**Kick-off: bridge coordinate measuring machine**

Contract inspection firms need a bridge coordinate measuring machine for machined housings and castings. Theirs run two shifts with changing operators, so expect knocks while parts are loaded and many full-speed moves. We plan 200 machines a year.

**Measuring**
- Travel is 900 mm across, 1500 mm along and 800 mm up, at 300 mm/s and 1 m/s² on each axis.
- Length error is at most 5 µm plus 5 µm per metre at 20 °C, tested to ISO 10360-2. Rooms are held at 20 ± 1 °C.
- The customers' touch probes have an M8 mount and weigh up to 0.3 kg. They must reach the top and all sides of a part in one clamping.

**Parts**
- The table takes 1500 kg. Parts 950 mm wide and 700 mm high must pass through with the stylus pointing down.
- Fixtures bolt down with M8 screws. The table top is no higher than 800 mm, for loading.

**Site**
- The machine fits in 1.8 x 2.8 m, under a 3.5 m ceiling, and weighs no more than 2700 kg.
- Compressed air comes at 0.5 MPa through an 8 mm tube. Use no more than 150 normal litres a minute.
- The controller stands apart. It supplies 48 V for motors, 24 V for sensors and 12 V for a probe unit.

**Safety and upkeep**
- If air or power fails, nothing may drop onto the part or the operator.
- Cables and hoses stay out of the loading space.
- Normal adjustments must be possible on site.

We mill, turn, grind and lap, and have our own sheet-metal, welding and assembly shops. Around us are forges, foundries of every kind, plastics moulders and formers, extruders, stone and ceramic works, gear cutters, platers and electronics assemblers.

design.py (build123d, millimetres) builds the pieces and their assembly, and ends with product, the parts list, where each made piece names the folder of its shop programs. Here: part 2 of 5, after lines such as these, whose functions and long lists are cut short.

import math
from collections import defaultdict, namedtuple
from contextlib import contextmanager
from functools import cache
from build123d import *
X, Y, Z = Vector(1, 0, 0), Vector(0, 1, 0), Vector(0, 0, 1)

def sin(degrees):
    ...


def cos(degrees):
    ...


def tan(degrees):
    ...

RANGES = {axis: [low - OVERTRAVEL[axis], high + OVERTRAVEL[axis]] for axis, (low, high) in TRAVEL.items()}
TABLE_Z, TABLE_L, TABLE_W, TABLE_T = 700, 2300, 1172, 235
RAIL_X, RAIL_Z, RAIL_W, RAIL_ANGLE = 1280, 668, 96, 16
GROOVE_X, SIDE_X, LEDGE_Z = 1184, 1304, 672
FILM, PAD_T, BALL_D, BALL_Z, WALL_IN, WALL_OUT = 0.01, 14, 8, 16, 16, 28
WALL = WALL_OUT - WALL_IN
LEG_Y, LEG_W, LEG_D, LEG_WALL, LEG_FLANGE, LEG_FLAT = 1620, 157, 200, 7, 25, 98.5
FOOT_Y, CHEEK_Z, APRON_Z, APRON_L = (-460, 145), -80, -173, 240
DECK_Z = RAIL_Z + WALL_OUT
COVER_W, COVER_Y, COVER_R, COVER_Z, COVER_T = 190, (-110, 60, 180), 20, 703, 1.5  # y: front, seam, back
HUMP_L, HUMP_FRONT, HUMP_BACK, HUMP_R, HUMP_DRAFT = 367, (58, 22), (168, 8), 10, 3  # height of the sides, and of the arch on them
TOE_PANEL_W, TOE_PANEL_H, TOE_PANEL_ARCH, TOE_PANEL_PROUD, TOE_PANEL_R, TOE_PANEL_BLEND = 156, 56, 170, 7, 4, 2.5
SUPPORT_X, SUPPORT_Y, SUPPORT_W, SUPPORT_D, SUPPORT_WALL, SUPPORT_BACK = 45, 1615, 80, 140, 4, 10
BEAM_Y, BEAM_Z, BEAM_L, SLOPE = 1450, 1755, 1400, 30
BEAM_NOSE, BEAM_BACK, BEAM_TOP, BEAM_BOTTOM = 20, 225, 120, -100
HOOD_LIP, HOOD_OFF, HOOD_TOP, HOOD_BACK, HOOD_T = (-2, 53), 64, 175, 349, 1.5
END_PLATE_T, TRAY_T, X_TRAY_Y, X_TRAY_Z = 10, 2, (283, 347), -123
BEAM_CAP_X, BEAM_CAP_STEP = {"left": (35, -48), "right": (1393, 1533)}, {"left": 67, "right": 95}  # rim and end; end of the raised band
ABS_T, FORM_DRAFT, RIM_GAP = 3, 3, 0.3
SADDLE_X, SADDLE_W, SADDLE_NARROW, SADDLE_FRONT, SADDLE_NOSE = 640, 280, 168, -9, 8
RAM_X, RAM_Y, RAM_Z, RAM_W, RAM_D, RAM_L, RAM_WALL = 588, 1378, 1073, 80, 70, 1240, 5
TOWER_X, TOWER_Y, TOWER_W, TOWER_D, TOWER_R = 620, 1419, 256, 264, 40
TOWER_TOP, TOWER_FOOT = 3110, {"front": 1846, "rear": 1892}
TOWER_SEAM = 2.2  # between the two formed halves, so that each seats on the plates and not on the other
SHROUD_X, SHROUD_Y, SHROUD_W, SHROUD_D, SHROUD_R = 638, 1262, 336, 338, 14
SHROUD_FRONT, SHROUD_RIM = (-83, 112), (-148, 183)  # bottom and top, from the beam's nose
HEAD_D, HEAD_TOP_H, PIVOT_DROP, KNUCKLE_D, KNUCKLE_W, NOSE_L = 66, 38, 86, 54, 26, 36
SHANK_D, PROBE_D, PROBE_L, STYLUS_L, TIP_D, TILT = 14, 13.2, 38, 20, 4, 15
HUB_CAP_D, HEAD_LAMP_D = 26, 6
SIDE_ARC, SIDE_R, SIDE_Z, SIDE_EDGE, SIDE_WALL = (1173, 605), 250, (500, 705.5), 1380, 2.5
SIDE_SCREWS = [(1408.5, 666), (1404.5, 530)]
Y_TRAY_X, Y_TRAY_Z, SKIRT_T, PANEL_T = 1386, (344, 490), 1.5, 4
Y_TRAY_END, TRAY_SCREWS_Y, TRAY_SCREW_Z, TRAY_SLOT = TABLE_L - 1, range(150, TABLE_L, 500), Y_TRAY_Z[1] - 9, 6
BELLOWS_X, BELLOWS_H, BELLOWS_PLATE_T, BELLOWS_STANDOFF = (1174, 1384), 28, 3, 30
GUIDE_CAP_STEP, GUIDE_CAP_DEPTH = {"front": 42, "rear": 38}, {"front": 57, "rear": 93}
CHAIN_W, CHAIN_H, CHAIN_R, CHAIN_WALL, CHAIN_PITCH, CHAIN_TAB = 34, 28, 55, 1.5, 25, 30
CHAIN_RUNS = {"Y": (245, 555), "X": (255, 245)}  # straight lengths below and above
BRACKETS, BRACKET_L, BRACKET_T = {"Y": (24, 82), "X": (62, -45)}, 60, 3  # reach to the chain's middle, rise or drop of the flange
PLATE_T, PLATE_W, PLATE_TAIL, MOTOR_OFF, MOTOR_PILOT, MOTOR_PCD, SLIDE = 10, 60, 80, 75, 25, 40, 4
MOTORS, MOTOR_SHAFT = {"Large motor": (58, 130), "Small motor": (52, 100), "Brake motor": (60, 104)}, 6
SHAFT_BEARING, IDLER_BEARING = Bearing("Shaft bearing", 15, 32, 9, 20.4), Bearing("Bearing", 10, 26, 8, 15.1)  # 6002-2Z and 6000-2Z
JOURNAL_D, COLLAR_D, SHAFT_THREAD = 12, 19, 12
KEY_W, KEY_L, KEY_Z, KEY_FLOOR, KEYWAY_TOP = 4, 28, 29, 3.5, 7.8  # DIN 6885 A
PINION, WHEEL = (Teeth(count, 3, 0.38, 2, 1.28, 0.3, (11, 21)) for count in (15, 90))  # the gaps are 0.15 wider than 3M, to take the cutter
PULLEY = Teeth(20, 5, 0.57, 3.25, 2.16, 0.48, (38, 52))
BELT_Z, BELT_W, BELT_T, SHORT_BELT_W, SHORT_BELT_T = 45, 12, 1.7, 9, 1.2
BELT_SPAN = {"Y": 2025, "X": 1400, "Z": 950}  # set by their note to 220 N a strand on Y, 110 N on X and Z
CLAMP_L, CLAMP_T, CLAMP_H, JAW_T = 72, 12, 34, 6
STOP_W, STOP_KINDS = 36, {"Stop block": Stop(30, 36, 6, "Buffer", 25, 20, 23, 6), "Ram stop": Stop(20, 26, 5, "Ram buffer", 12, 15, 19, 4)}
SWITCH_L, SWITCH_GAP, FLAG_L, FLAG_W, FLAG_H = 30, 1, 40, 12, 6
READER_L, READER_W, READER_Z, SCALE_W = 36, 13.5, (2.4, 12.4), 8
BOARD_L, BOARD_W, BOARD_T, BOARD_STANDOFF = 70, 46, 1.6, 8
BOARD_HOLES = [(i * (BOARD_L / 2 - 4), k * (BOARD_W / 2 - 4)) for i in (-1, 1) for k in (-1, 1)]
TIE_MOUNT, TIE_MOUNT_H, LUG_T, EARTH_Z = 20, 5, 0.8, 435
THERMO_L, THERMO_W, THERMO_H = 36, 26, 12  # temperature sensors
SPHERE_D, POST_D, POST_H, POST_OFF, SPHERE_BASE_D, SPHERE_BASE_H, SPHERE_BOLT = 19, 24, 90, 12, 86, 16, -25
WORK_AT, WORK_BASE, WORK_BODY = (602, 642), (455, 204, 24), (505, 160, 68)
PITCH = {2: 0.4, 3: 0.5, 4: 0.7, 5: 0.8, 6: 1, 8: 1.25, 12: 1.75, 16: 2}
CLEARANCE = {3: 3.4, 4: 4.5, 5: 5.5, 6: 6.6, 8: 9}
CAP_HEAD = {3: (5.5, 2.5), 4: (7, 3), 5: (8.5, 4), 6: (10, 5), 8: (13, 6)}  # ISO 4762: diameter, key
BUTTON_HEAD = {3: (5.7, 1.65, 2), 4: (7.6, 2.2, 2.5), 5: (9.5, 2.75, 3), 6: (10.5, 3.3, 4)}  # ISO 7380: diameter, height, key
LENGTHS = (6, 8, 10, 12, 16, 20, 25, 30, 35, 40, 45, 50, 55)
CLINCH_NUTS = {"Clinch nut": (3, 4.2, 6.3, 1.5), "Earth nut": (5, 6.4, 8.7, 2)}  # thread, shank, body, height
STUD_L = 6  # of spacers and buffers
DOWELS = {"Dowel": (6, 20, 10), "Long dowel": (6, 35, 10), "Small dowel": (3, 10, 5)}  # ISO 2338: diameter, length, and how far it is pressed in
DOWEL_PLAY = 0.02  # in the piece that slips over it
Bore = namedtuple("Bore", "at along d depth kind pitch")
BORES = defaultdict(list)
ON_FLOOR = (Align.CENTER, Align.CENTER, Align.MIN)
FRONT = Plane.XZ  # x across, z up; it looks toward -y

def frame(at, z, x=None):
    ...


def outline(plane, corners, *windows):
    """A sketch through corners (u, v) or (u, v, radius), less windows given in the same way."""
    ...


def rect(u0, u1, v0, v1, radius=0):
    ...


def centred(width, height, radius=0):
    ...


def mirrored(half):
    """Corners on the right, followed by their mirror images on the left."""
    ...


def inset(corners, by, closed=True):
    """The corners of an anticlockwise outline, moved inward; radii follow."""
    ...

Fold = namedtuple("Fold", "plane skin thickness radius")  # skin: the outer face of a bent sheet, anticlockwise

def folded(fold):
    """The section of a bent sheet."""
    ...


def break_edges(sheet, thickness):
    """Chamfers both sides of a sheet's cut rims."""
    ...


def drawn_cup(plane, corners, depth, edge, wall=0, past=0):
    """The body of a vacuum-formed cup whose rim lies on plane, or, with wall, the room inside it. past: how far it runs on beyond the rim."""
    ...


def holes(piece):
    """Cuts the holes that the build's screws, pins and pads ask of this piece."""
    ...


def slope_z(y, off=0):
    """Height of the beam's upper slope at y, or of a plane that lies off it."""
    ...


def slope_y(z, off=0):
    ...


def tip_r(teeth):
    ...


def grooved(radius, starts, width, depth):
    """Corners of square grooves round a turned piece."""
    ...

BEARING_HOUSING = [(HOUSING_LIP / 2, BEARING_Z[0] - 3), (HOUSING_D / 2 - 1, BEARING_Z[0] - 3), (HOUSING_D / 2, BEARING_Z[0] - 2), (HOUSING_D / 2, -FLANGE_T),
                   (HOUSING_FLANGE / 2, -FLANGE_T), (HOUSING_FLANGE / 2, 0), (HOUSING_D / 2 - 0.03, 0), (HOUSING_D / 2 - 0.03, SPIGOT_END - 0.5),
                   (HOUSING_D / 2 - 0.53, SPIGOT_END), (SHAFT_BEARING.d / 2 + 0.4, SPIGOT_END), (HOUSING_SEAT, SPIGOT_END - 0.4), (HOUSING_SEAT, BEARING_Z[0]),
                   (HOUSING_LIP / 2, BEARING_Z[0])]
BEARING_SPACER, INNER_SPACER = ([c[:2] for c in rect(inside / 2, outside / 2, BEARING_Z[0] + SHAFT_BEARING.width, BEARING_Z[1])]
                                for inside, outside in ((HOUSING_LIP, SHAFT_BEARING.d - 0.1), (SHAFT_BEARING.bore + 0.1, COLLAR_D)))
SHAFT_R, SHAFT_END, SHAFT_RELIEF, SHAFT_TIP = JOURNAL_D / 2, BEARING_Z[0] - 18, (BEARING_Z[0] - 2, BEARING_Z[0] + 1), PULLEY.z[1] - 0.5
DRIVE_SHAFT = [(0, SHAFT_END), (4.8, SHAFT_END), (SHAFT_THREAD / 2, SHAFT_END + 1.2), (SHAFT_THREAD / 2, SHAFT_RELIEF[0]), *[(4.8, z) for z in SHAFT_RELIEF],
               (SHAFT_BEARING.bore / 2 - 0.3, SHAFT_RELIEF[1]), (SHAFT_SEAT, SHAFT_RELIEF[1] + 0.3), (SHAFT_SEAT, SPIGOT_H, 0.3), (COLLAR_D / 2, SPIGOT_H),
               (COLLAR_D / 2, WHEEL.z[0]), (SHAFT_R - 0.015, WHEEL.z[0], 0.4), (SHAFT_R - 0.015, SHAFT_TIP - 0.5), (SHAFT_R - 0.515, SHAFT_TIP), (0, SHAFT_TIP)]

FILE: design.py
HUB_END, PINION_HUB, SET_SCREW_Z, IDLER_CAP_T = 30, 9, 7.5, 4
WASHERS = {"Seal washer": (3.2, 20, 1.2), "Pulley washer": (5.3, 35, 1.5), "Wire washer": (3.2, 9, 0.8)}  # bore, diameter, thickness


def bored(radius, z0, z1, outside):
    """A turned profile round a bore with a lead-in at each end."""
    return [(radius, z0 + 0.5), (radius + 0.5, z0), *outside, (radius + 0.5, z1), (radius, z1 - 0.5)]


PINION_BLANK = bored(MOTOR_SHAFT / 2, 4, PINION.z[1], [(PINION_HUB, 4), (PINION_HUB, PINION.z[0]), (tip_r(PINION), PINION.z[0]), (tip_r(PINION), PINION.z[1])])
WHEEL_BLANK = bored(SHAFT_R, WHEEL.z[0], HUB_END, [(tip_r(WHEEL), WHEEL.z[0]), (tip_r(WHEEL), WHEEL.z[1]), (44.5, WHEEL.z[1]), (44.5, WHEEL.z[1] + 1.5),
                                                   (13, WHEEL.z[1] + 1.5), (13, HUB_END)])
PULLEY_BLANK = bored(SHAFT_R, HUB_END, PULLEY.z[1], [(18, HUB_END), (18, PULLEY.z[0]), (tip_r(PULLEY), PULLEY.z[0]), (tip_r(PULLEY), PULLEY.z[1])])
IDLER_Z, IDLER_SEAT = (BELT_Z - IDLER_BEARING.width, BELT_Z + IDLER_BEARING.width), IDLER_BEARING.d - 0.01  # its two bearings, in a seat M7
IDLER = [(11, IDLER_Z[0] - 1.5), (18, IDLER_Z[0] - 1.5), *grooved(18, (BELT_Z - 6.5,), 13, 18 - tip_r(PULLEY)), (18, IDLER_Z[1] + 0.5),
         (IDLER_BEARING.d / 2 + 0.4, IDLER_Z[1] + 0.5), (IDLER_SEAT / 2, IDLER_Z[1] + 0.1), (IDLER_SEAT / 2, IDLER_Z[0]), (11, IDLER_Z[0])]
IDLER_POST = [(3.2, PLATE_T), (10, PLATE_T), (10, PLATE_T + 4), (7, PLATE_T + 7), (7, IDLER_Z[0]), (IDLER_BEARING.bore / 2, IDLER_Z[0]),
              (IDLER_BEARING.bore / 2, IDLER_Z[1] - 0.6), (IDLER_BEARING.bore / 2 - 0.3, IDLER_Z[1] - 0.3), (3.2, IDLER_Z[1] - 0.3)]


@cache
def make_bearing_housing():
    with BuildPart() as housing:
        revolve(outline(FRONT, BEARING_HOUSING))
        holes("Bearing housing")
    return housing.part


@cache
def make_bearing_spacer():
    with BuildPart() as spacer:
        revolve(outline(FRONT, BEARING_SPACER))
    return spacer.part


@cache
def make_inner_spacer():
    with BuildPart() as spacer:
        revolve(outline(FRONT, INNER_SPACER))
    return spacer.part


def key_outline():
    with BuildSketch(Plane.YZ.offset(KEY_FLOOR)) as drawn, Locations((0, KEY_Z)):
        SlotOverall(KEY_L, KEY_W, rotation=90)
    return drawn.sketch


@cache
def make_key():
    with BuildPart() as key:
        extrude(key_outline(), KEY_W)
    return key.part


@cache
def make_drive_shaft():
    with BuildPart() as shaft:
        revolve(outline(FRONT, DRIVE_SHAFT))
        extrude(key_outline(), KEY_W, mode=Mode.SUBTRACT)
        holes("Drive shaft")
    return shaft.part


def gap_r(teeth):
    """The circle on which the round floors of the tooth gaps are centred."""
    return tip_r(teeth) - teeth.depth + teeth.groove / 2


def toothed(name, blank, teeth):
    with BuildSketch() as rim:
        Circle(tip_r(teeth))
        with PolarLocations(gap_r(teeth), teeth.count):
            Circle(teeth.groove / 2, mode=Mode.SUBTRACT)
        fillet(rim.vertices(), teeth.tip)
    with BuildPart() as wheel:
        revolve(outline(FRONT, blank))
        with BuildSketch(Plane.XY.offset(teeth.z[0])):
            Circle(tip_r(teeth) + 1)
            add(rim.sketch, mode=Mode.SUBTRACT)
        extrude(amount=teeth.z[1] - teeth.z[0], mode=Mode.SUBTRACT)
        if teeth is PINION:
            holes(name)
        else:
            extrude(outline(Plane.XY, rect(0, KEYWAY_TOP, -KEY_W / 2, KEY_W / 2)), PULLEY.z[1], mode=Mode.SUBTRACT)
    return wheel.part


@cache
def make_pinion():
    return toothed("Pinion", PINION_BLANK, PINION)


@cache
def make_belt_wheel():
    return toothed("Belt wheel", WHEEL_BLANK, WHEEL)


@cache
def make_drive_pulley():
    return toothed("Drive pulley", PULLEY_BLANK, PULLEY)


@cache
def make_idler():
    with BuildPart() as idler:
        revolve(outline(FRONT, IDLER))
    return idler.part


@cache
def make_idler_post():
    with BuildPart() as post:
        revolve(outline(FRONT, IDLER_POST))
    return post.part


IDLER_CAP = [(3.2, 0), (7, 0), (7, IDLER_CAP_T - 0.5), (6.5, IDLER_CAP_T), (3.2, IDLER_CAP_T)]


@cache
def make_idler_cap():
    with BuildPart() as cap:
        revolve(outline(FRONT, IDLER_CAP))
    return cap.part


TENSIONER, TENSIONER_SCREWS, TENSIONER_SLIDE, JACK_PIN = (-40, 14, -31, 31), [(-10, -22), (-10, 22)], 8, -19


@cache
def make_tensioner():
    """A jack screw in its end pushes on a fixed pin, and draws the idler outward."""
    with BuildPart() as slide:
        extrude(outline(Plane.XY, rect(*TENSIONER, 4)), PLATE_T)
        with BuildSketch(), Locations(*TENSIONER_SCREWS, (JACK_PIN, 0)):
            SlotCenterToCenter(TENSIONER_SLIDE, CLEARANCE[6])
        extrude(amount=PLATE_T, mode=Mode.SUBTRACT)
        holes("Tensioner")
    return slide.part


NIP_GUARD, NIP_GUARD_W, NIP_GUARD_OFF = Fold(Plane.YZ, [(0, IDLER_Z[1]), (0, 0), (44, 0)], 4, 6), 22, 23


@cache
def make_nip_guard():
    """It stands between the strands, and keeps fingers from where the belt runs onto the idler."""
    with BuildPart() as guard:
        extrude(folded(NIP_GUARD), NIP_GUARD_W / 2, both=True)
        holes("Nip guard")
    return guard.part


@cache
def make_belt_clamp():
    with BuildPart() as clamp:
        Box(CLAMP_L, CLAMP_T, CLAMP_H)
        holes("Belt clamp")
    return clamp.part


JAW_H, JAW_TEETH, JAW_GROOVE = CLAMP_H - 2, 14, 3.2


@cache
def make_belt_jaw():
    """Its grooves take seven teeth of each end of the belt."""
    with BuildPart() as jaw:
        extrude(outline(Plane.XY, centred(CLAMP_L, JAW_H, 2)), -JAW_T)
        with BuildSketch(), GridLocations(PULLEY.pitch, 0, JAW_TEETH, 1):
            SlotCenterToCenter(BELT_W, JAW_GROOVE, rotation=90)
        extrude(amount=-PULLEY.depth, mode=Mode.SUBTRACT)
        holes("Belt jaw")
    return jaw.part


def stop_block(name):
    with BuildPart() as block:
        Box(STOP_KINDS[name].length, STOP_W, STOP_KINDS[name].height, align=ON_FLOOR)
        holes(name)
    return block.part


@cache
def make_stop_block():
    return stop_block("Stop block")


@cache
def make_ram_stop():
    return stop_block("Ram stop")


@cache
def make_switch_cam():
    """It holds a limit switch tripped from the end of travel to beyond the buffer."""
    with BuildPart() as cam:
        extrude(outline(Plane.XY, centred(FLAG_L, FLAG_W, 1)), FLAG_H)
        holes("Switch cam")
    return cam.part


@cache
def make_buffer(block):
    size = STOP_KINDS[block]
    stud, radius = size.stud / 2, size.buffer_d / 2
    with BuildPart() as buffer:
        revolve(outline(FRONT, [(0, -STUD_L), (stud, -STUD_L), (stud, 0), (radius, 0), (radius, size.buffer_l, 2), (0, size.buffer_l)]))
    return buffer.part


@cache
def make_motor(name):
    diameter, length = MOTORS[name]
    radius, tacho = diameter / 2, 24 - length
    with BuildPart() as motor:
        revolve(outline(FRONT, [(0, -length), (22, -length, 2), (22, tacho), (radius, tacho, 2), (radius, 0), (MOTOR_PILOT / 2, 0), (MOTOR_PILOT / 2, 2),
                                (3.02, 2), (3.02, tacho), (0, tacho)]))
        holes(name)
    return motor.part


MOTOR_FLAT = 2.5


@cache
def make_rotor(name):
    with BuildPart() as rotor:
        revolve(outline(FRONT, rect(0, MOTOR_SHAFT / 2, 24.1 - MOTORS[name][1], PINION.z[1])))
        extrude(outline(Plane.YZ.offset(MOTOR_FLAT), rect(-3, 3, 4, PINION.z[1])), 1, mode=Mode.SUBTRACT)
    return rotor.part


@cache
def make_inner_ring(size):
    with BuildPart() as ring:
        revolve(outline(FRONT, bored(size.bore / 2, 0, size.width, [(size.race / 2, 0), (size.race / 2, size.width)])))
    return ring.part


@cache
def make_outer_ring(size):
    inside = size.race / 2 + 0.03
    with BuildPart() as ring:
        revolve(outline(FRONT, [(inside, 0), (size.d / 2, 0, 0.5), (size.d / 2, size.width, 0.5), (inside, size.width)]))
    return ring.part


def belt(r0, r1, span, thickness, width):
    """The back of a toothed belt round two wheels, the second at -x. Its teeth are left off"""
    lean = math.degrees(math.asin((r0 - r1) / span))
    with BuildPart() as band:
        with BuildSketch():
            for more, mode in ((thickness, Mode.ADD), (0, Mode.SUBTRACT)):
                a, b = r0 + more, r1 + more
                p, q = (-a * sin(lean), a * cos(lean)), (-span - b * sin(lean), b * cos(lean))
                with BuildLine():
                    ThreePointArc((p[0], -p[1]), (a, 0), p)
                    Line(p, q)
                    ThreePointArc(q, (-span - b, 0), (q[0], -q[1]))
                    Line((q[0], -q[1]), (p[0], -p[1]))
                make_face(mode=mode)
        extrude(amount=width / 2, both=True)
    return band.part


@cache
def make_axis_belt(axis):
    return belt(tip_r(PULLEY), tip_r(PULLEY), BELT_SPAN[axis], BELT_T, BELT_W)


@cache
def make_motor_belt():
    return belt(tip_r(WHEEL), tip_r(PINION), MOTOR_OFF, SHORT_BELT_T, SHORT_BELT_W)


# ---------------------------------------------------------------- covers and trays

HOOD = Fold(Plane.YZ, [(HOOD_BACK, HOOD_TOP - 25), (HOOD_BACK, HOOD_TOP), (slope_y(HOOD_TOP, HOOD_OFF), HOOD_TOP),
                       (HOOD_LIP[0], slope_z(HOOD_LIP[0], HOOD_OFF)), HOOD_LIP], HOOD_T, 2)
X_TRAY = Fold(Plane.YZ, [(X_TRAY_Y[0], X_TRAY_Z + 18), (X_TRAY_Y[0], X_TRAY_Z), (X_TRAY_Y[1], X_TRAY_Z), (X_TRAY_Y[1], HOOD_TOP - 6)], TRAY_T, 2)
Y_TRAY = Fold(Plane.YZ, [(0, Y_TRAY_Z[1] - Y_TRAY_Z[0]), (0, 0), (Y_TRAY_X - SIDE_X, 0), (Y_TRAY_X - SIDE_X, 28)], TRAY_T, 3)
LEG_FRONT = Fold(Plane.XY, mirrored([(-COVER_W / 2, COVER_Y[1] - 0.5), (-COVER_W / 2, COVER_Y[0])]), COVER_T, COVER_R)
LEG_REAR = Fold(Plane.XY, mirrored([(COVER_W / 2, COVER_Y[1] + 0.5), (COVER_W / 2, COVER_Y[2])]), COVER_T, COVER_R)
SKIRT = Fold(Plane.XY, [(SIDE_X - Y_TRAY_X, 0), (0, 0), (0, TABLE_L - 1)], SKIRT_T, 2)  # its return closes the tray's front end
BRACKET_FOLDS = {axis: Fold(Plane.YZ, [(0, rise), (0, -BRACKET_T), (tip, -BRACKET_T)] if rise > 0 else [(tip, 0), (0, 0), (0, rise)], BRACKET_T, 4)
                 for axis, (reach, rise) in BRACKETS.items() for tip in [reach + CHAIN_W / 2 + 2]}
X_TRAY_OPEN = 1220  # its floor ends here, where the cables come up the leg


@cache
def make_hood():
    with BuildPart() as hood:
        extrude(folded(HOOD), BEAM_L + 2 * END_PLATE_T)
        break_edges(hood, HOOD_T)
        holes("Hood")
    return hood.part


@cache
def make_beam_tray():
    with BuildPart() as tray:
        extrude(folded(X_TRAY), BEAM_L)
        extrude(outline(FRONT, rect(X_TRAY_OPEN, BEAM_L, X_TRAY_Z, X_TRAY_Z + 20)), -HOOD_BACK, mode=Mode.SUBTRACT)
        break_edges(tray, TRAY_T)
        holes("Beam tray")
    return tray.part


@cache
def make_table_tray():
    """A round hole at the rear places it on the granite; the other screws stand in slots."""
    with BuildPart() as tray:
        extrude(folded(Y_TRAY), TABLE_L - 5)
        break_edges(tray, TRAY_T)
        with BuildSketch(FRONT), Locations(*[(Y_TRAY_END - y, TRAY_SCREW_Z - Y_TRAY_Z[0]) for y in TRAY_SCREWS_Y[:-1]]):
            SlotCenterToCenter(TRAY_SLOT, CLEARANCE[6])
        extrude(amount=-TRAY_T, mode=Mode.SUBTRACT)
        holes("Table tray")
    return tray.part


@cache
def make_skirt():
    with BuildPart() as skirt:
        extrude(folded(SKIRT), SIDE_Z[0] - Y_TRAY_Z[0] - 1)
        break_edges(skirt, SKIRT_T)
        holes("Skirt")
    return skirt.part


def chain_bracket(axis):
    with BuildPart() as bracket:
        extrude(folded(BRACKET_FOLDS[axis]), BRACKET_L / 2, both=True)
        holes(f"{axis} chain bracket")
    return bracket.part


@cache
def make_y_chain_bracket():
    return chain_bracket("Y")


@cache
def make_x_chain_bracket():
    return chain_bracket("X")


@cache
def make_leg_front_cover():
    """Its top edge follows the beam's lower slope."""
    nose, level, gap = BEAM_Y - LEG_Y, BEAM_Z - COVER_Z, 2
    bend_end = COVER_Y[0] + COVER_R + 4
    high, low = level - slope_z(bend_end - nose, gap), level + BEAM_BOTTOM - gap
    with BuildPart() as cover:
        extrude(folded(LEG_FRONT), high)
        extrude(outline(Plane.YZ, [(bend_end, high), (nose + slope_y(BEAM_BOTTOM - gap, gap), low), (COVER_Y[1], low), (COVER_Y[1], high)]),
                COVER_W, both=True, mode=Mode.SUBTRACT)
        extrude(outline(FRONT, rect(-45, 45, -20, 65, 10)), COVER_W, mode=Mode.SUBTRACT)  # for a hose
        break_edges(cover, COVER_T)
        holes("Leg front cover")
    return cover.part


@cache
def make_leg_rear_cover():
    with BuildPart() as cover:
        extrude(folded(LEG_REAR), BEAM_Z + X_TRAY_Z - COVER_Z - 1)
        break_edges(cover, COVER_T)
        holes("Leg rear cover")
    return cover.part


def toe_panel(wall, past):
    """The arched panel that stands out of the foot cover's toe."""
    with BuildPart() as panel:
        with BuildSketch(FRONT.offset(HUMP_L)) as face:
            Polygon(*mirrored([(TOE_PANEL_W / 2 - wall - z * tan(HUMP_DRAFT), z) for z in (-past, TOE_PANEL_H + 1)]), align=None)
            with Locations((0, TOE_PANEL_H - TOE_PANEL_ARCH)):
                Circle(TOE_PANEL_ARCH - wall, mode=Mode.INTERSECT)
            fillet(face.vertices().group_by(Axis.Y)[-1], HUMP_R - wall)
        extrude(amount=15, both=True)
        split(bisect_by=Plane((0, wall - HUMP_L - TOE_PANEL_PROUD, 0), z_dir=(0, cos(HUMP_DRAFT), -sin(HUMP_DRAFT))))
        fillet([e for e in panel.faces().sort_by(Axis.Y)[0].edges() if e.center().Z > 1 - past], TOE_PANEL_R - wall)
    return panel.part


def foot_cover_body(wall=0, past=0):
    """A hump that is arched at its toe and flattens as it climbs to the leg; it runs on behind its open end."""
    rise = (HUMP_BACK[0] - HUMP_FRONT[0]) / HUMP_L
    with BuildPart() as hump:
        for y in (-HUMP_L - 20, 40):
            share = 1 + y / HUMP_L
            side, arch = (a + (b - a) * share for a, b in zip(HUMP_FRONT, HUMP_BACK))
            side -= wall * math.hypot(1, rise)
            low, high = (COVER_W / 2 - wall - z * tan(HUMP_DRAFT) for z in (-past, side))
            edge = side + 2 * arch * wall / high * 0.8
            with BuildSketch(FRONT.offset(-y)):
                with BuildLine():
                    Polyline((-high, edge), (-low, -past), (low, -past), (high, edge))
                    ThreePointArc((high, edge), (0, side + arch), (-high, edge))
                make_face()
        loft(ruled=True)
        split(bisect_by=Plane((0, wall - HUMP_L, 0), z_dir=(0, cos(HUMP_DRAFT), -sin(HUMP_DRAFT))))
        fillet([e for e in hump.edges() if e.center().Z > 1 - past and e.center().Y < 30], HUMP_R - wall)
        add(toe_panel(wall, past))
        fillet([e for e in hump.edges(Select.NEW) if e.center().Z > 1 - past], TOE_PANEL_BLEND + wall)
    return hump.part


@cache
def make_foot_cover():
    with BuildPart() as cover:
        add(foot_cover_body())
        add(foot_cover_body(ABS_T, 5), mode=Mode.SUBTRACT)
        split(bisect_by=FRONT.offset(0.5))
        holes("Foot cover")
    return cover.part


BAR_W, BAR_H, BAR_SCREW_Z = 12, 25, 14


def foot_cover_inside(z):
    return COVER_W / 2 - ABS_T - (z + DECK_Z - COVER_Z) * tan(HUMP_DRAFT) - 0.1


@cache
def make_cover_bar():
    with BuildPart() as bar:
        extrude(outline(FRONT, mirrored([(foot_cover_inside(z), z) for z in (0, BAR_H)])), BAR_W / 2, both=True)
        holes("Cover bar")
    return bar.part


def shroud_body(wall=0, past=0):
    """The carriage cover widens from its front face, at y = 0, to the rim."""
    sections = []
    for y in (wall, SHROUD_D + past):
        half = SHROUD_W / 2 + y * tan(FORM_DRAFT) - wall
        low, high = (a + (b - a) * y / SHROUD_D + way * wall * math.hypot(1, (b - a) / SHROUD_D) for a, b, way in zip(SHROUD_FRONT, SHROUD_RIM, (1, -1)))
        sections.append(outline(FRONT.offset(-y), rect(-half, half, low, high)))
    with BuildPart() as shroud:
        loft(sections, ruled=True)
        fillet([e for e in shroud.edges() if e.center().Y < SHROUD_D - 1], SHROUD_R - wall)
    return shroud.part


SHROUD_NOSE = BEAM_Y - SHROUD_Y
SHROUD_HEM = SHROUD_NOSE + 45  # its floor ends ahead of the legs
SHROUD_SIDES = {side: Plane(Pos(side * SHROUD_W / 2, 0, 0) * Rot(0, 0, side * FORM_DRAFT) * Plane.YZ.location) for side in (1, -1)}  # parallel to the far wall
SHROUD_SIDE_CUT = [(SHROUD_HEM + 5, -170), (SHROUD_HEM + 5, -66, 8), (SHROUD_NOSE - 17, -16, 8), (SHROUD_NOSE - 17, slope_z(-17, HOOD_OFF + 13), 8),
                   (SHROUD_NOSE + 180, slope_z(180, HOOD_OFF + 13))]


def notch(middle, front, half_front, half_rim, radius):
    """A cut that is open to the carriage cover's rim."""
    back = SHROUD_D + 20
    return [(middle - half_rim, back), (middle - half_front, front, radius), (middle + half_front, front, radius), (middle + half_rim, back)]


SHROUD_TOP_CUT = notch(TOWER_X - SHROUD_X, TOWER_Y - TOWER_D / 2 - SHROUD_Y - 1, TOWER_W / 2 - 1, TOWER_W / 2 + 4, TOWER_R + 2)
SHROUD_RAM_CUT = notch(RAM_X - SHROUD_X, RAM_Y - RAM_D / 2 - SHROUD_Y - 5, RAM_W / 2 + 5, RAM_W / 2 + 5, 8)


@cache
def make_carriage_cover():
    with BuildPart() as cover:
        add(shroud_body())
        add(shroud_body(ABS_T, 5), mode=Mode.SUBTRACT)
        for side in SHROUD_SIDES.values():
            extrude(outline(side, [*SHROUD_SIDE_CUT, (SHROUD_SIDE_CUT[-1][0], SHROUD_SIDE_CUT[0][1])]), 50, both=True, mode=Mode.SUBTRACT)
        extrude(outline(Plane.YZ, rect(SHROUD_HEM, SHROUD_D, -170, 0)), SHROUD_W, both=True, mode=Mode.SUBTRACT)
        extrude(outline(Plane.XY, SHROUD_TOP_CUT), SHROUD_D, mode=Mode.SUBTRACT)
        extrude(outline(Plane.XY, SHROUD_RAM_CUT), -SHROUD_D, mode=Mode.SUBTRACT)
        holes("Carriage cover")
    return cover.part


@cache
def make_pad_cover():
    with BuildPart() as cover:
        extrude(outline(Plane.XY, centred(SADDLE_NARROW - 10, 94, 8)), COVER_T)
        holes("Pad cover")
    return cover.part


def tower_body(side, wall=0, past=0):
    """Half of the tower; it runs on below its open foot."""
    return drawn_cup(FRONT, rect(-TOWER_W / 2, TOWER_W / 2, -80, TOWER_TOP - TOWER_FOOT[side], TOWER_R + 6), TOWER_D / 2, TOWER_R, wall, past)


def tower_cover(side):
    with BuildPart() as cover:
        add(tower_body(side, past=-TOWER_SEAM / 2))
        add(tower_body(side, ABS_T, 5), mode=Mode.SUBTRACT)
        split(bisect_by=Plane.XY)
        holes(f"Tower {side} cover")
    return cover.part


@cache
def make_tower_front_cover():
    return tower_cover("front")


@cache
def make_tower_rear_cover():
    return tower_cover("rear")


CAP_PROUD = 8.5  # over the hood
CAP_NOSE, CAP_TOP = (-12, -10, 8), HOOD_TOP + CAP_PROUD
CAP_BACK = [(205, X_TRAY_Z - 9, 20), (HOOD_BACK + CAP_PROUD, X_TRAY_Z - 9, 10), (HOOD_BACK + CAP_PROUD, CAP_TOP, 10)]
CAP_BAND = [CAP_NOSE, *CAP_BACK, (slope_y(CAP_TOP, HOOD_OFF + CAP_PROUD), CAP_TOP, 12), (-11, slope_z(-11, HOOD_OFF + CAP_PROUD), 8), (-11, 43, 8), (12, 38, 4)]
CAP_BODY = inset([(*CAP_NOSE[:2], 11), *[(*c[:2], 20) for c in CAP_BACK], (176, CAP_TOP, 30), (31, 76, 30)], 3)


def beam_cap_body(side, wall=0, past=0):
    """Rim at z = 0. The raised band carries the line of the hood's lip on."""
    rim, end = BEAM_CAP_X[side]
    with BuildPart() as cap:
        add(drawn_cup(Plane.XY, CAP_BAND, BEAM_CAP_STEP[side], 6, wall, past))
        add(drawn_cup(Plane.XY, CAP_BODY, abs(end - rim), 6, wall))
        if side == "left":
            mirror(about=Plane.XY, mode=Mode.REPLACE)
    return cap.part


LEG_NOTCH = rect(SUPPORT_Y - SUPPORT_D / 2 - BEAM_Y - 2, SUPPORT_Y + SUPPORT_D / 2 - BEAM_Y + 2, -160, -30)
LEG_NOTCH_DEPTH = BEAM_CAP_X["left"][0] - SUPPORT_X + SUPPORT_W / 2 + 2


@cache
def make_left_beam_cap():
    with BuildPart() as cap:
        add(beam_cap_body("left"))
        add(beam_cap_body("left", ABS_T, 5), mode=Mode.SUBTRACT)
        extrude(outline(Plane.XY, LEG_NOTCH), -LEG_NOTCH_DEPTH, mode=Mode.SUBTRACT)
        holes("Left beam cap")
    return cap.part


@cache
def make_right_beam_cap():
    with BuildPart() as cap:
        add(beam_cap_body("right"))
        add(beam_cap_body("right", ABS_T, 5), mode=Mode.SUBTRACT)
        holes("Right beam cap")
    return cap.part


def by_rail(corners):
    """Corners given across the machine, as seen from the middle of the dovetail's top."""
    return [(x - RAIL_X, z - RAIL_Z, *radius) for x, z, *radius in corners]


GUIDE_CAP_SIDE = [(1392, 440, 16), (1434, 605, 250), (1408, 706, 12)]
GUIDE_CAP = by_rail([(1092, 440, 16), *GUIDE_CAP_SIDE, (1108, 706, 14), (1092, 630, 60)])
GUIDE_CAP_FACE = inset(by_rail([(1092, 440, 16), *GUIDE_CAP_SIDE, (1160, 706, 14), (1148, 650, 14), (1093, 628, 14)]), 3)


def guide_cap_body(end, wall=0, past=0):
    """Its upper inner corner is set back for a screw."""
    with BuildPart() as cap:
        add(drawn_cup(FRONT, GUIDE_CAP, GUIDE_CAP_STEP[end], 6, wall, past))
        add(drawn_cup(FRONT, GUIDE_CAP_FACE, GUIDE_CAP_DEPTH[end], 7, wall))
        if end == "rear":
            mirror(about=FRONT, mode=Mode.REPLACE)
    return cap.part


def guide_cap(end):
    with BuildPart() as cap:
        add(guide_cap_body(end))
        add(guide_cap_body(end, ABS_T, 5), mode=Mode.SUBTRACT)
        extrude(outline(FRONT, inset(GUIDE_CAP, -5)), RIM_GAP, both=True, mode=Mode.SUBTRACT)
        holes(f"{end.capitalize()} guide cap")
    return cap.part


@cache
def make_front_guide_cap():
    return guide_cap("front")


@cache
def make_rear_guide_cap():
    return guide_cap("rear")


@cache
def side_cover_section():
    """A bowed wall with a lip over the bellows, a ledge under them, and two screw bosses."""
    with BuildSketch(FRONT) as section:
        with Locations(*by_rail([SIDE_ARC])):
            Circle(SIDE_R)
            Circle(SIDE_R - SIDE_WALL, mode=Mode.SUBTRACT)
        for edge, top in ((SIDE_EDGE, SIDE_Z[1]), (SIDE_EDGE - 5, LEDGE_Z), (Y_TRAY_X, SIDE_Z[0] + SIDE_WALL)):
            Polygon(*[c[:2] for c in by_rail(rect(edge, edge + 60, top - SIDE_WALL, top))], align=None)
        with Locations(*by_rail(SIDE_SCREWS)):
            Circle(5)
            Rectangle(20, 10, align=(Align.MIN, Align.CENTER))
        with Locations(*by_rail([SIDE_ARC])):
            Circle(SIDE_R, mode=Mode.INTERSECT)
        Polygon(*[c[:2] for c in by_rail(rect(SIDE_X, SIDE_X + SIDE_R, *SIDE_Z))], align=None, mode=Mode.INTERSECT)
        fillet(section.vertices().group_by(Axis.Y)[-1].sort_by(Axis.X)[-1], 4)
    return section.sketch


@cache
def make_side_cover():
    with BuildPart() as cover:
        extrude(side_cover_section(), -TABLE_L)
        holes("Side cover")
    return cover.part


@cache
def make_guide_end_plate():
    with BuildPart() as plate:
        extrude(outline(FRONT, inset(GUIDE_CAP, 3.6)), PANEL_T)
        break_edges(plate, PANEL_T)
        holes("Guide end plate")
    return plate.part


@cache
def make_service_panel():
    """It closes the guide housing at the rear, and carries the sockets and the air units"""
    corners = [(730, Y_TRAY_Z[0], 6), (1392, Y_TRAY_Z[0], 6), *GUIDE_CAP_SIDE, (1108, 706, 14), (1092, 630, 60), (1092, 525, 10), (730, 525, 6)]
    with BuildPart() as panel:
        extrude(outline(FRONT, by_rail(corners)), -PANEL_T)
        break_edges(panel, PANEL_T)
        extrude(outline(FRONT, by_rail(rect(SIDE_X - 2, SIDE_X + 58, 488, 566, 2))), -PANEL_T, mode=Mode.SUBTRACT)
        holes("Service panel")
    return panel.part


@cache
def make_bellows_plate():
    low = LEDGE_Z - RAIL_Z + 1
    with BuildPart() as plate:
        extrude(outline(FRONT, rect(3 - COVER_W / 2, COVER_W / 2 - 3, low, low + BELLOWS_H + 1, 2)), BELLOWS_PLATE_T)
        holes("Bellows plate")
    return plate.part


BELLOWS_SCREWS = [(x, WALL_IN + WALL / 2) for x in (-30, 30)]
BELLOWS_L = {"front": LEG_Y + FOOT_Y[0] - BELLOWS_PLATE_T, "rear": TABLE_L - LEG_Y - FOOT_Y[1] - BELLOWS_STANDOFF - BELLOWS_PLATE_T}


@cache
def make_bellows(end):
    """Pleated cloth between two stiff end frames."""
    length, folds, stiffener, cloth = BELLOWS_L[end], 46, 2, 0.5
    pitch = (length - 2 * stiffener) / folds
    skin = cloth * math.hypot(1, 2 * BELLOWS_H / pitch)
    crest = [(stiffener + k * pitch / 2, BELLOWS_H if k % 2 else skin) for k in range(2 * folds + 1)]
    side = Plane.YZ.offset(BELLOWS_X[0] - RAIL_X)
    with BuildPart() as bellows:
        extrude(outline(side, crest + [(y, z - skin) for y, z in reversed(crest)]), BELLOWS_X[1] - BELLOWS_X[0])
        for y in (0, length - stiffener):
            extrude(outline(side, rect(y, y + stiffener, 0, BELLOWS_H)), BELLOWS_X[1] - BELLOWS_X[0])
        with BuildSketch(FRONT.offset(-length if end == "front" else 0)), Locations(*[(x, z + RAIL_Z - LEDGE_Z) for x, z in BELLOWS_SCREWS]):
            Circle(5)
        extrude(amount=stiffener, both=True, mode=Mode.SUBTRACT)
    return bellows.part


CHAIN_SCREWS = [(CHAIN_TAB / 2, y) for y in (-12, 12)]


@cache
def make_energy_chain(axis):
    """A band of thin links. Its fixed end is the origin, and the bend lies toward -x."""
    below, above = CHAIN_RUNS[axis]
    middle, inner = CHAIN_H / 2 + CHAIN_R, CHAIN_R - CHAIN_H / 2
    bend = Pos(-below, 0, middle)
    links = [Pos(-x, 0, CHAIN_H / 2) for x in range(9, below - 8, CHAIN_PITCH)]
    links += [bend * Rot(0, angle, 0) * Pos(0, 0, -CHAIN_R) for angle in range(18, 180, 36)]
    links += [bend * Pos(above - x, 0, CHAIN_R) for x in range(9, above - 8, CHAIN_PITCH)]
    with BuildPart() as link:
        extrude(outline(Plane.YZ, centred(CHAIN_W, CHAIN_H), inset(centred(CHAIN_W, CHAIN_H), CHAIN_WALL)), 9, both=True)
    with BuildPart() as chain:
        with BuildSketch(FRONT):
            with Locations((-below, middle)):
                Circle(inner + CHAIN_WALL + 0.1)
                Circle(inner + 0.1, mode=Mode.SUBTRACT)
                Rectangle(2 * CHAIN_R, 2 * CHAIN_R, align=(Align.MIN, Align.CENTER), mode=Mode.SUBTRACT)
            for x0, x1, z in ((-below, 0, CHAIN_H - CHAIN_WALL), (-below, above - below + CHAIN_TAB, middle + inner), (-9, CHAIN_TAB, 0)):
                Polygon(*[c[:2] for c in rect(x0, x1, z, z + CHAIN_WALL)], align=None)
        extrude(amount=CHAIN_W / 2, both=True)
        with Locations(*links):
            add(link.part)
        holes(f"{axis} energy chain")
    return chain.part


# ---------------------------------------------------------------- probe head, sphere and workpiece

@cache
def make_head_mount():
    radius = HEAD_D / 2
    with BuildPart() as mount:
        revolve(outline(FRONT, [(0, 20), (SHANK_D / 2, 20, 1), (SHANK_D / 2, 0), (radius, 0, 2), (radius, -HEAD_TOP_H, 2), (10.03, -HEAD_TOP_H),
                                (10.03, 20 - HEAD_TOP_H), (0, 20 - HEAD_TOP_H)]))
        with Locations(frame((0, -radius, -HEAD_TOP_H / 2), -Y)):  # window of its lamp
            Cylinder(HEAD_LAMP_D / 2, 2, mode=Mode.SUBTRACT)
        holes("Head mount")
    return mount.part


@cache
def make_head_body():
    """A fork with a domed end; its origin lies on the tilt axis."""
    radius, top = HEAD_D / 2, PIVOT_DROP - HEAD_TOP_H - 0.05
    with BuildPart() as fork:
        revolve(outline(FRONT, [(0, top + 19), (10, top + 19), (10, top), (radius, top, 2), (radius, -30, 26), (0, -30)]))
        extrude(outline(FRONT, rect(-KNUCKLE_D / 2 - 1, HEAD_D, -HEAD_D, KNUCKLE_D / 2 + 1, KNUCKLE_D / 2)), KNUCKLE_W / 2 + 0.05, both=True, mode=Mode.SUBTRACT)
        with Locations(FRONT):
            Cylinder(6.03, KNUCKLE_W + 21, mode=Mode.SUBTRACT)
        with Locations(FRONT.offset(radius - 3.5), FRONT.offset(3.5 - radius)):  # caps over the tilt bearings
            Cylinder(HUB_CAP_D / 2, 8)
    return fork.part


@cache
def make_head_knuckle():
    with BuildPart() as knuckle:
        with Locations(FRONT):
            Cylinder(KNUCKLE_D / 2, KNUCKLE_W)
            Cylinder(6, KNUCKLE_W + 20)
        with Locations((0, 0, -NOSE_L)):
            Cylinder(9, NOSE_L / 2, align=ON_FLOOR)
        holes("Head knuckle")
    return knuckle.part


@cache
def make_probe():
    """M8 mount, M2 stylus thread."""
    radius = PROBE_D / 2
    with BuildPart() as probe:
        revolve(outline(FRONT, [(0, -PROBE_L), (3, -PROBE_L), (radius, 4 - PROBE_L), *grooved(radius, (-19,), 1, 0.5), (radius, 0), (4, 0), (4, 5), (0, 5)]))
        holes("Probe")
    return probe.part


@cache
def make_stylus():
    with BuildPart() as stylus:
        revolve(outline(FRONT, [(0, -STYLUS_L), (0.75, -STYLUS_L), (0.75, -6), (1.5, -4), (1.5, 0), (1, 0), (1, 3), (0, 3)]))
        with Locations((0, 0, -STYLUS_L)):
            Sphere(TIP_D / 2)
    return stylus.part


SPHERE_BASE = [(0, 0), (SPHERE_BASE_D / 2 - 1, 0), (SPHERE_BASE_D / 2, 1), (SPHERE_BASE_D / 2, SPHERE_BASE_H - 2), (SPHERE_BASE_D / 2 - 2, SPHERE_BASE_H), (0, SPHERE_BASE_H)]
SPHERE_POST = [(0, 0), (POST_D / 2 - 0.5, 0), (POST_D / 2, 0.5), (POST_D / 2, POST_H - 6), (5, POST_H), (0, POST_H)]


@cache
def make_sphere_base():
    with BuildPart() as base:
        revolve(outline(FRONT, SPHERE_BASE))
        holes("Sphere base")
    return base.part


@cache
def make_sphere_post():
    with BuildPart() as post:
        revolve(outline(FRONT, SPHERE_POST))
        holes("Sphere post")
    return post.part


@cache
def make_reference_sphere():
    with BuildPart() as sphere:
        revolve(outline(FRONT, [(0, -8), (3, -8), (3, 0), (4.5, 0), (3, 8), (0, 8)]))
        with Locations((0, 0, 4 + SPHERE_D / 2)):
            Sphere(SPHERE_D / 2)
    return sphere.part


@cache
def make_workpiece():
    """A housing on a flange, which stands out in front; the housing overhangs it on the right."""
    left, back = -WORK_BASE[0] / 2, WORK_BASE[1] / 2
    with BuildPart() as work:
        extrude(outline(Plane.XY, centred(*WORK_BASE[:2], 12)), WORK_BASE[2])
        extrude(outline(Plane.XY.offset(WORK_BASE[2]), rect(left - 10, left - 10 + WORK_BODY[0], back - WORK_BODY[1], back, 12)), WORK_BODY[2])
    return work.part


# ---------------------------------------------------------------- electrics and air units

@cache
def make_axis_board():
    with BuildPart() as board:
        Box(BOARD_L, BOARD_W, BOARD_T, align=ON_FLOOR)
        with Locations(*BOARD_HOLES):
            Hole(1.6)
    return board.part


@cache
def make_board_plate():
    with BuildPart() as plate:
        extrude(outline(Plane.XY, rect(-BOARD_L / 2 - 3, BOARD_L / 2 + 3, -30, 78, 4)), STUD_L)
        holes("Board plate")
    return plate.part


def scale_length(axis):
    return round(RANGES[axis][1] - RANGES[axis][0] + 30, -1)


@cache
def make_scale(axis):
    with BuildPart() as tape:
        Box(scale_length(axis), SCALE_W, 0.3, align=ON_FLOOR)
    return tape.part


@cache
def make_read_head():
    with BuildPart() as head:
        extrude(outline(Plane.XY.offset(READER_Z[0]), centred(READER_L, READER_W, 1.5)), READER_Z[1] - READER_Z[0])
        holes("Read head")
    return head.part


@cache
def make_reader_shim():
    """It is faced to suit once the pads are set, and gives the read head its gap of 2.1."""
    with BuildPart() as shim:
        extrude(outline(Plane.XY, centred(READER_L, READER_W, 1.5)), WALL_IN - READER_Z[1])
        holes("Reader shim")
    return shim.part


@cache
def make_limit_switch():
    with BuildPart() as switch:
        Cylinder(4, SWITCH_L, align=ON_FLOOR)
    return switch.part


Socket = namedtuple("Socket", "nose neck pitch nut nut_flats")  # M12 to IEC 61076-2-101, and M17
M12_SOCKET, M17_SOCKET = Socket(12, 16, 1.5, "Socket nut", 19), Socket(17, 17, 1, "Motor socket nut", 20)
SOCKET_KINDS = {"Signal socket": M12_SOCKET, "Probe socket": M12_SOCKET, "Motor socket": M17_SOCKET}
SOCKET_BACK, SOCKET_NECK, SOCKET_L, SOCKET_NUT_H = 16, 6, 16, 3
RAM_SOCKET_THREAD, RAM_SOCKET_Z = (12, 1), (-18, 2)


@cache
def make_socket(size):
    """It is moulded onto its cable, and goes through the panel from behind."""
    body, neck, nose = size.neck / 2 + 2, size.neck / 2, size.nose / 2
    with BuildPart() as socket:
        revolve(outline(FRONT, [(0, -SOCKET_BACK), (body, -SOCKET_BACK, 3), (body, -PANEL_T), (neck, -PANEL_T), (neck, SOCKET_NECK), (0, SOCKET_NECK)]))
        revolve(outline(FRONT, rect(nose - 1.5, nose, SOCKET_NECK, SOCKET_L)))
    return socket.part

@cache
def make_ram_socket():
    (back, mouth), radius = RAM_SOCKET_Z, RAM_SOCKET_THREAD[0] / 2
    with BuildPart() as socket:
        revolve(outline(FRONT, [(0, back), (radius, back), (radius, 0), (radius + 1, 0), (radius + 1, mouth), (4.5, mouth), (4.5, mouth - 10), (0, mouth - 10)]))
    return socket.part


GROMMET_HOLE = 18


@cache
def make_grommet():
    neck = GROMMET_HOLE / 2
    with BuildPart() as grommet:
        revolve(outline(FRONT, [(6.5, -PANEL_T - 2, 1), (neck, -PANEL_T - 2), (neck + 1, -PANEL_T), (neck, -PANEL_T), (neck, 0), (neck + 2, 0), (neck + 2, 2), (6.5, 2, 1)]))
    return grommet.part


@cache
def make_tie_mount():
    """The cable lies along x, and the tie passes under the bridge."""
    with BuildPart() as mount:
        Box(TIE_MOUNT, TIE_MOUNT, 1.5, align=ON_FLOOR)
        extrude(outline(FRONT, rect(-5, 5, 0, TIE_MOUNT_H), rect(-3, 3, 1.5, 3.7)), 4, both=True)
    return mount.part


CLIP_T = 2


def clip_centre(d):
    return d / 2 + 5, d / 2 + 1


@cache
def make_cable_clip(d):
    """A P-clip; the cable lies along x."""
    with BuildPart() as clip:
        with BuildSketch(Plane.YZ):
            Polygon(*[c[:2] for c in rect(-5, clip_centre(d)[0], 0, CLIP_T)], align=None)
            with Locations(clip_centre(d)):
                Circle(d / 2 + 0.9)
                Circle(d / 2, mode=Mode.SUBTRACT)
        extrude(amount=5, both=True)
        Hole(CLEARANCE[4] / 2)
    return clip.part


AIR_UNIT_L, AIR_PORT_Z, AIR_PORT_L, AIR_UNIT_H, AIR_EAR_T = 44, 22, 14, 44, 3
AIR_UNIT_SCREWS, VALVE_COIL = [(-28, 16), (28, -16)], (28, 34)


def air_unit(name, ports, heads):
    """A square body on two ears. ports: (end, height) of its push-in ports; heads: (diameter, length) of what stands above or hangs below."""
    with BuildPart() as unit:
        extrude(outline(Plane.XY, centred(AIR_UNIT_L, AIR_UNIT_L, 3)), AIR_UNIT_H)
        extrude(outline(Plane.XY, centred(AIR_UNIT_L + 24, AIR_UNIT_L, 3)), AIR_EAR_T)
        for end, height in ports:
            with Locations(frame((end * AIR_UNIT_L / 2, height, AIR_PORT_Z), X * end)):
                Cylinder(5.5, AIR_PORT_L, align=ON_FLOOR)
                Cylinder(2, AIR_PORT_L, align=ON_FLOOR, mode=Mode.SUBTRACT)
        for diameter, length in heads:
            with Locations(frame((0, math.copysign(AIR_UNIT_L / 2, length), AIR_PORT_Z), Y * length)):
                Cylinder(diameter / 2, abs(length), align=ON_FLOOR)
        holes(name)
    return unit.part


@cache
def make_filter_regulator():
    return air_unit("Filter regulator", [(1, 0), (-1, 0)], [(34, 45), (38, -90)])


@cache
def make_fine_filter():
    return air_unit("Fine filter", [(1, 0), (-1, 4), (-1, -12)], [(38, -90)])


@cache
def make_air_valve():
    return air_unit("Air valve", [(1, 0), (-1, 0)], [VALVE_COIL])


@cache
def make_balance_regulator():
    return air_unit("Balance regulator", [(1, 0), (-1, 0)], [(36, -30), (24, -55)])


@cache
def make_temperature_sensor():
    """It has its own cell and sends by radio; its foot takes the temperature."""
    with BuildPart() as sensor:
        extrude(outline(Plane.XY, centred(THERMO_L, THERMO_W, 4)), THERMO_H)
    return sensor.part


PRESSURE_SWITCH_L = 36


@cache
def make_pressure_switch():
    with BuildPart() as switch:
        revolve(outline(FRONT, [(0, -4), (2.5, -4), (2.5, 0), (9, 0), (9, 30, 2), (4, 30), (4, PRESSURE_SWITCH_L), (0, PRESSURE_SWITCH_L)]))
    return switch.part


@cache
def make_pressure_gauge():
    with BuildPart() as gauge:
        revolve(outline(FRONT, [(0, -4), (2.5, -4), (2.5, 0), (6, 0), (6, 8), (20, 8, 2), (20, 28), (18, 28), (18, 27), (0, 27)]))
    return gauge.part


JUNCTION_PORTS, JUNCTION_H = (36, 19, 2, -15), 21


@cache
def make_junction_box():
    """Four M8 sockets, and an M12 socket for the controller's cable."""
    with BuildPart() as box:
        extrude(outline(Plane.XY, centred(116, 24, 4)), AIR_EAR_T)
        extrude(outline(Plane.XY, centred(92, 24, 2)), 16)
        with Locations(*[(x, 0) for x in JUNCTION_PORTS]):
            Cylinder(4, JUNCTION_H, align=ON_FLOOR)
        with Locations((-35, 0)):
            Cylinder(6, JUNCTION_H + 7, align=ON_FLOOR)
        holes("Junction box")
    return box.part


# ---------------------------------------------------------------- fasteners

def hexagon(across_flats, z=0):
    with BuildSketch(Plane.XY.offset(z)) as drawn:
        RegularPolygon(across_flats / 2, 6, major_radius=False, rotation=30)
    return drawn.sketch


@cache
def make_screw(d, length):
    head, key = CAP_HEAD[d]
    with BuildPart() as screw:
        revolve(outline(FRONT, [(0, -length), (d / 2, -length), (d / 2, 0), (head / 2, 0), (head / 2, d), (0, d)]))
        extrude(hexagon(key, d), -0.55 * d, mode=Mode.SUBTRACT)
    return screw.part


@cache
def make_button_screw(d, length):
    head, height, key = BUTTON_HEAD[d]
    with BuildPart() as screw:
        revolve(outline(FRONT, [(0, -length), (d / 2, -length), (d / 2, 0), (head / 2, 0), (head / 2, 0.2 * height), (0.36 * head, 0.75 * height), (0.65 * key, height), (0, height)]))
        extrude(hexagon(key, height), -0.6 * height, mode=Mode.SUBTRACT)
    return screw.part


@cache
def make_set_screw(d, length):
    with BuildPart() as screw:
        revolve(outline(FRONT, [(0, -length), (0.3 * d, -length), (d / 2, 0.2 * d - length), (d / 2, 0), (0, 0)]))
        extrude(hexagon(d / 2), -d / 2, mode=Mode.SUBTRACT)
    return screw.part


@cache
def make_anti_tip_bolt():
    with BuildPart() as bolt:
        extrude(hexagon(24), 10)
        revolve(outline(FRONT, rect(0, 8, -40, 0)))
    return bolt.part


@cache
def make_nut(d, across_flats, height):
    with BuildPart() as nut:
        extrude(hexagon(across_flats), height)
        Hole(d / 2)
    return nut.part


@cache
def make_shaft_nut():
    with BuildPart() as nut:
        extrude(hexagon(18), 10.8)
        revolve(outline(FRONT, [(0, 10.8), (8.45, 10.8), (8.45, 13.1), (7.2, 14.4), (0, 14.4)]))
        Hole(SHAFT_THREAD / 2)
    return nut.part


@cache
def make_clinch_nut(name):
    d, shank, body, height = CLINCH_NUTS[name]
    with BuildPart() as nut:
        revolve(outline(FRONT, [(d / 2, -0.9), (shank / 2, -0.9), (shank / 2, 0), (body / 2, 0), (body / 2, height), (d / 2, height)]))
    return nut.part


@cache
def make_washer(name):
    hole, diameter, thickness = WASHERS[name]
    with BuildPart() as washer:
        revolve(outline(FRONT, rect(hole / 2, diameter / 2, 0, thickness)))
    return washer.part


@cache
def make_dowel(name):
    d, length, _ = DOWELS[name]
    with BuildPart() as dowel:
        Cylinder(d / 2, length, align=ON_FLOOR)
        chamfer(dowel.edges().filter_by(GeomType.CIRCLE), d / 12)
    return dowel.part


def spacer_thread(length):
    return min(length - 1.5, 11)


@cache
def make_spacer(d, length):
    with BuildPart() as spacer:
        extrude(hexagon({3: 5.5, 4: 7, 6: 10}[d]), length)
        revolve(outline(FRONT, rect(0, d / 2, -STUD_L, 0)))
        with Locations((0, 0, length)):
            Hole(d / 2, spacer_thread(length))
    return spacer.part


# ---------------------------------------------------------------- the build: places, holes and order

PLACES, BODIES, JOINS, ORDER, GROUPS = defaultdict(list), defaultdict(list), [], [], defaultdict(int)
BENCH, LINK = [ORDER], ["frame"]


def way(at, direction=Z):
    """A direction of the frame at, as the machine sees it."""
    return (at * Pos(direction)).position - at.position


def xyz(point):
    return [round(v, 4) + 0.0 for v in (point.position if isinstance(point, Location) else point)]


def place_of(name):
    piece, _, number = name.rpartition("-")
    return PLACES[piece][int(number) - 1]


def copy(piece, at, body=None):
    PLACES[piece].append(at)
    name = f"{piece}-{len(PLACES[piece])}"
    BODIES[body or LINK[-1]].append(name)
    return name


def fit(names, *moves):
    """One step of the order; the moves lead from the place outward."""
    path = {"from": xyz(moves[0].normalized()), "travel": round(moves[0].length)} if len(moves) == 1 else {"path": [xyz(m) for m in moves]}
    BENCH[-1].append({"put": list(names), **path})


def put(piece, at, *moves, body=None):
    name = copy(piece, at, body)
    fit([name], *(moves or [way(at) * 40]))
    return name


def join(a, b, how):
    JOINS.append([a, b, how])
    return a


@contextmanager
def group(title, *moves):
    """What is built on the bench first, and then goes in as one."""
    GROUPS[title] += 1
    name = title if GROUPS[title] == 1 else f"{title} {GROUPS[title]}"
    BENCH.append([])
    yield
    steps = BENCH.pop()
    BENCH[-1].append({"group": name, "steps": steps})
    fit(["@" + name], *moves)


@contextmanager
def link(body):
    LINK.append(body)
    yield
    LINK.pop()


def bore(name, mouth, d, depth, kind="drill", pitch=None):
    """A hole in a copy. The z of mouth points out of the metal."""
    own = place_of(name).inverse() * mouth
    hole = Bore(tuple(round(v, 3) + 0.0 for v in own.position), tuple(round(v, 8) + 0.0 for v in -way(own)), d, round(depth, 2), kind,
                (pitch or PITCH[d]) if "tap" in kind else 0)
    known = BORES[name.rpartition("-")[0]]
    far_mouth = Vector(hole.at) + Vector(hole.along) * depth
    if not any(h == hole or (h[2:] == hole[2:] and (far_mouth - Vector(h.at)).length < 0.01) for h in known):
        known.append(hole)


def spots(at, points, z=0):
    return [at * Pos(u, v, z) for u, v in points]


def screws(d, seats, through, into=None, wall=None, button=False, sink=0, then=(), length=None):
    """Screws with their holes. through: (copy, thickness) from the head down, None for a slot or a gap; into: the copy that is tapped, through its wall or blind."""
    grip = sum(t for _, t in through) - sink
    length = length or next(n for n in LENGTHS if n >= grip + min(1.25 * d, wall or 2 * d))
    for seat in seats:
        depth = 0
        for name, thickness in through:
            if name:
                bore(name, seat * Pos(0, 0, -depth), CLEARANCE[d], thickness)
            depth += thickness
        if sink and through[0][0]:
            bore(through[0][0], seat, CAP_HEAD[d][0] + 1, sink, "flat")
        if into:
            bore(into, seat * Pos(0, 0, -depth), d, wall or math.ceil(length - grip + 1.5 * PITCH[d]), "tap" if wall else "blind tap")
    names = [copy(f"{'Button screw' if button else 'Screw'} M{d}x{length}", seat * Pos(0, 0, -sink)) for seat in seats]
    fit(names, way(seats[0]) * (length + sink + 2), *then)
    return names


def spacer(host, at, length, wall=None, d=4, then=()):
    bore(host, at, d, wall or STUD_L + 2, "tap" if wall else "blind tap")
    return put(f"Spacer M{d}x{length}", at, way(at) * 10, *then)


def dowel(host, at, guest=None, wall=None, name="Dowel"):
    """A pin that is pressed into its host. guest: the copy that slips over it, and the depth of its hole."""
    d, _, depth = DOWELS[name]
    bore(host, at, d, wall or depth + 1, "ream")
    if guest:
        bore(guest[0], at * FLIP, d + DOWEL_PLAY, guest[1], "ream")
    return join(put(name, at * Pos(0, 0, -depth)), host, "press")
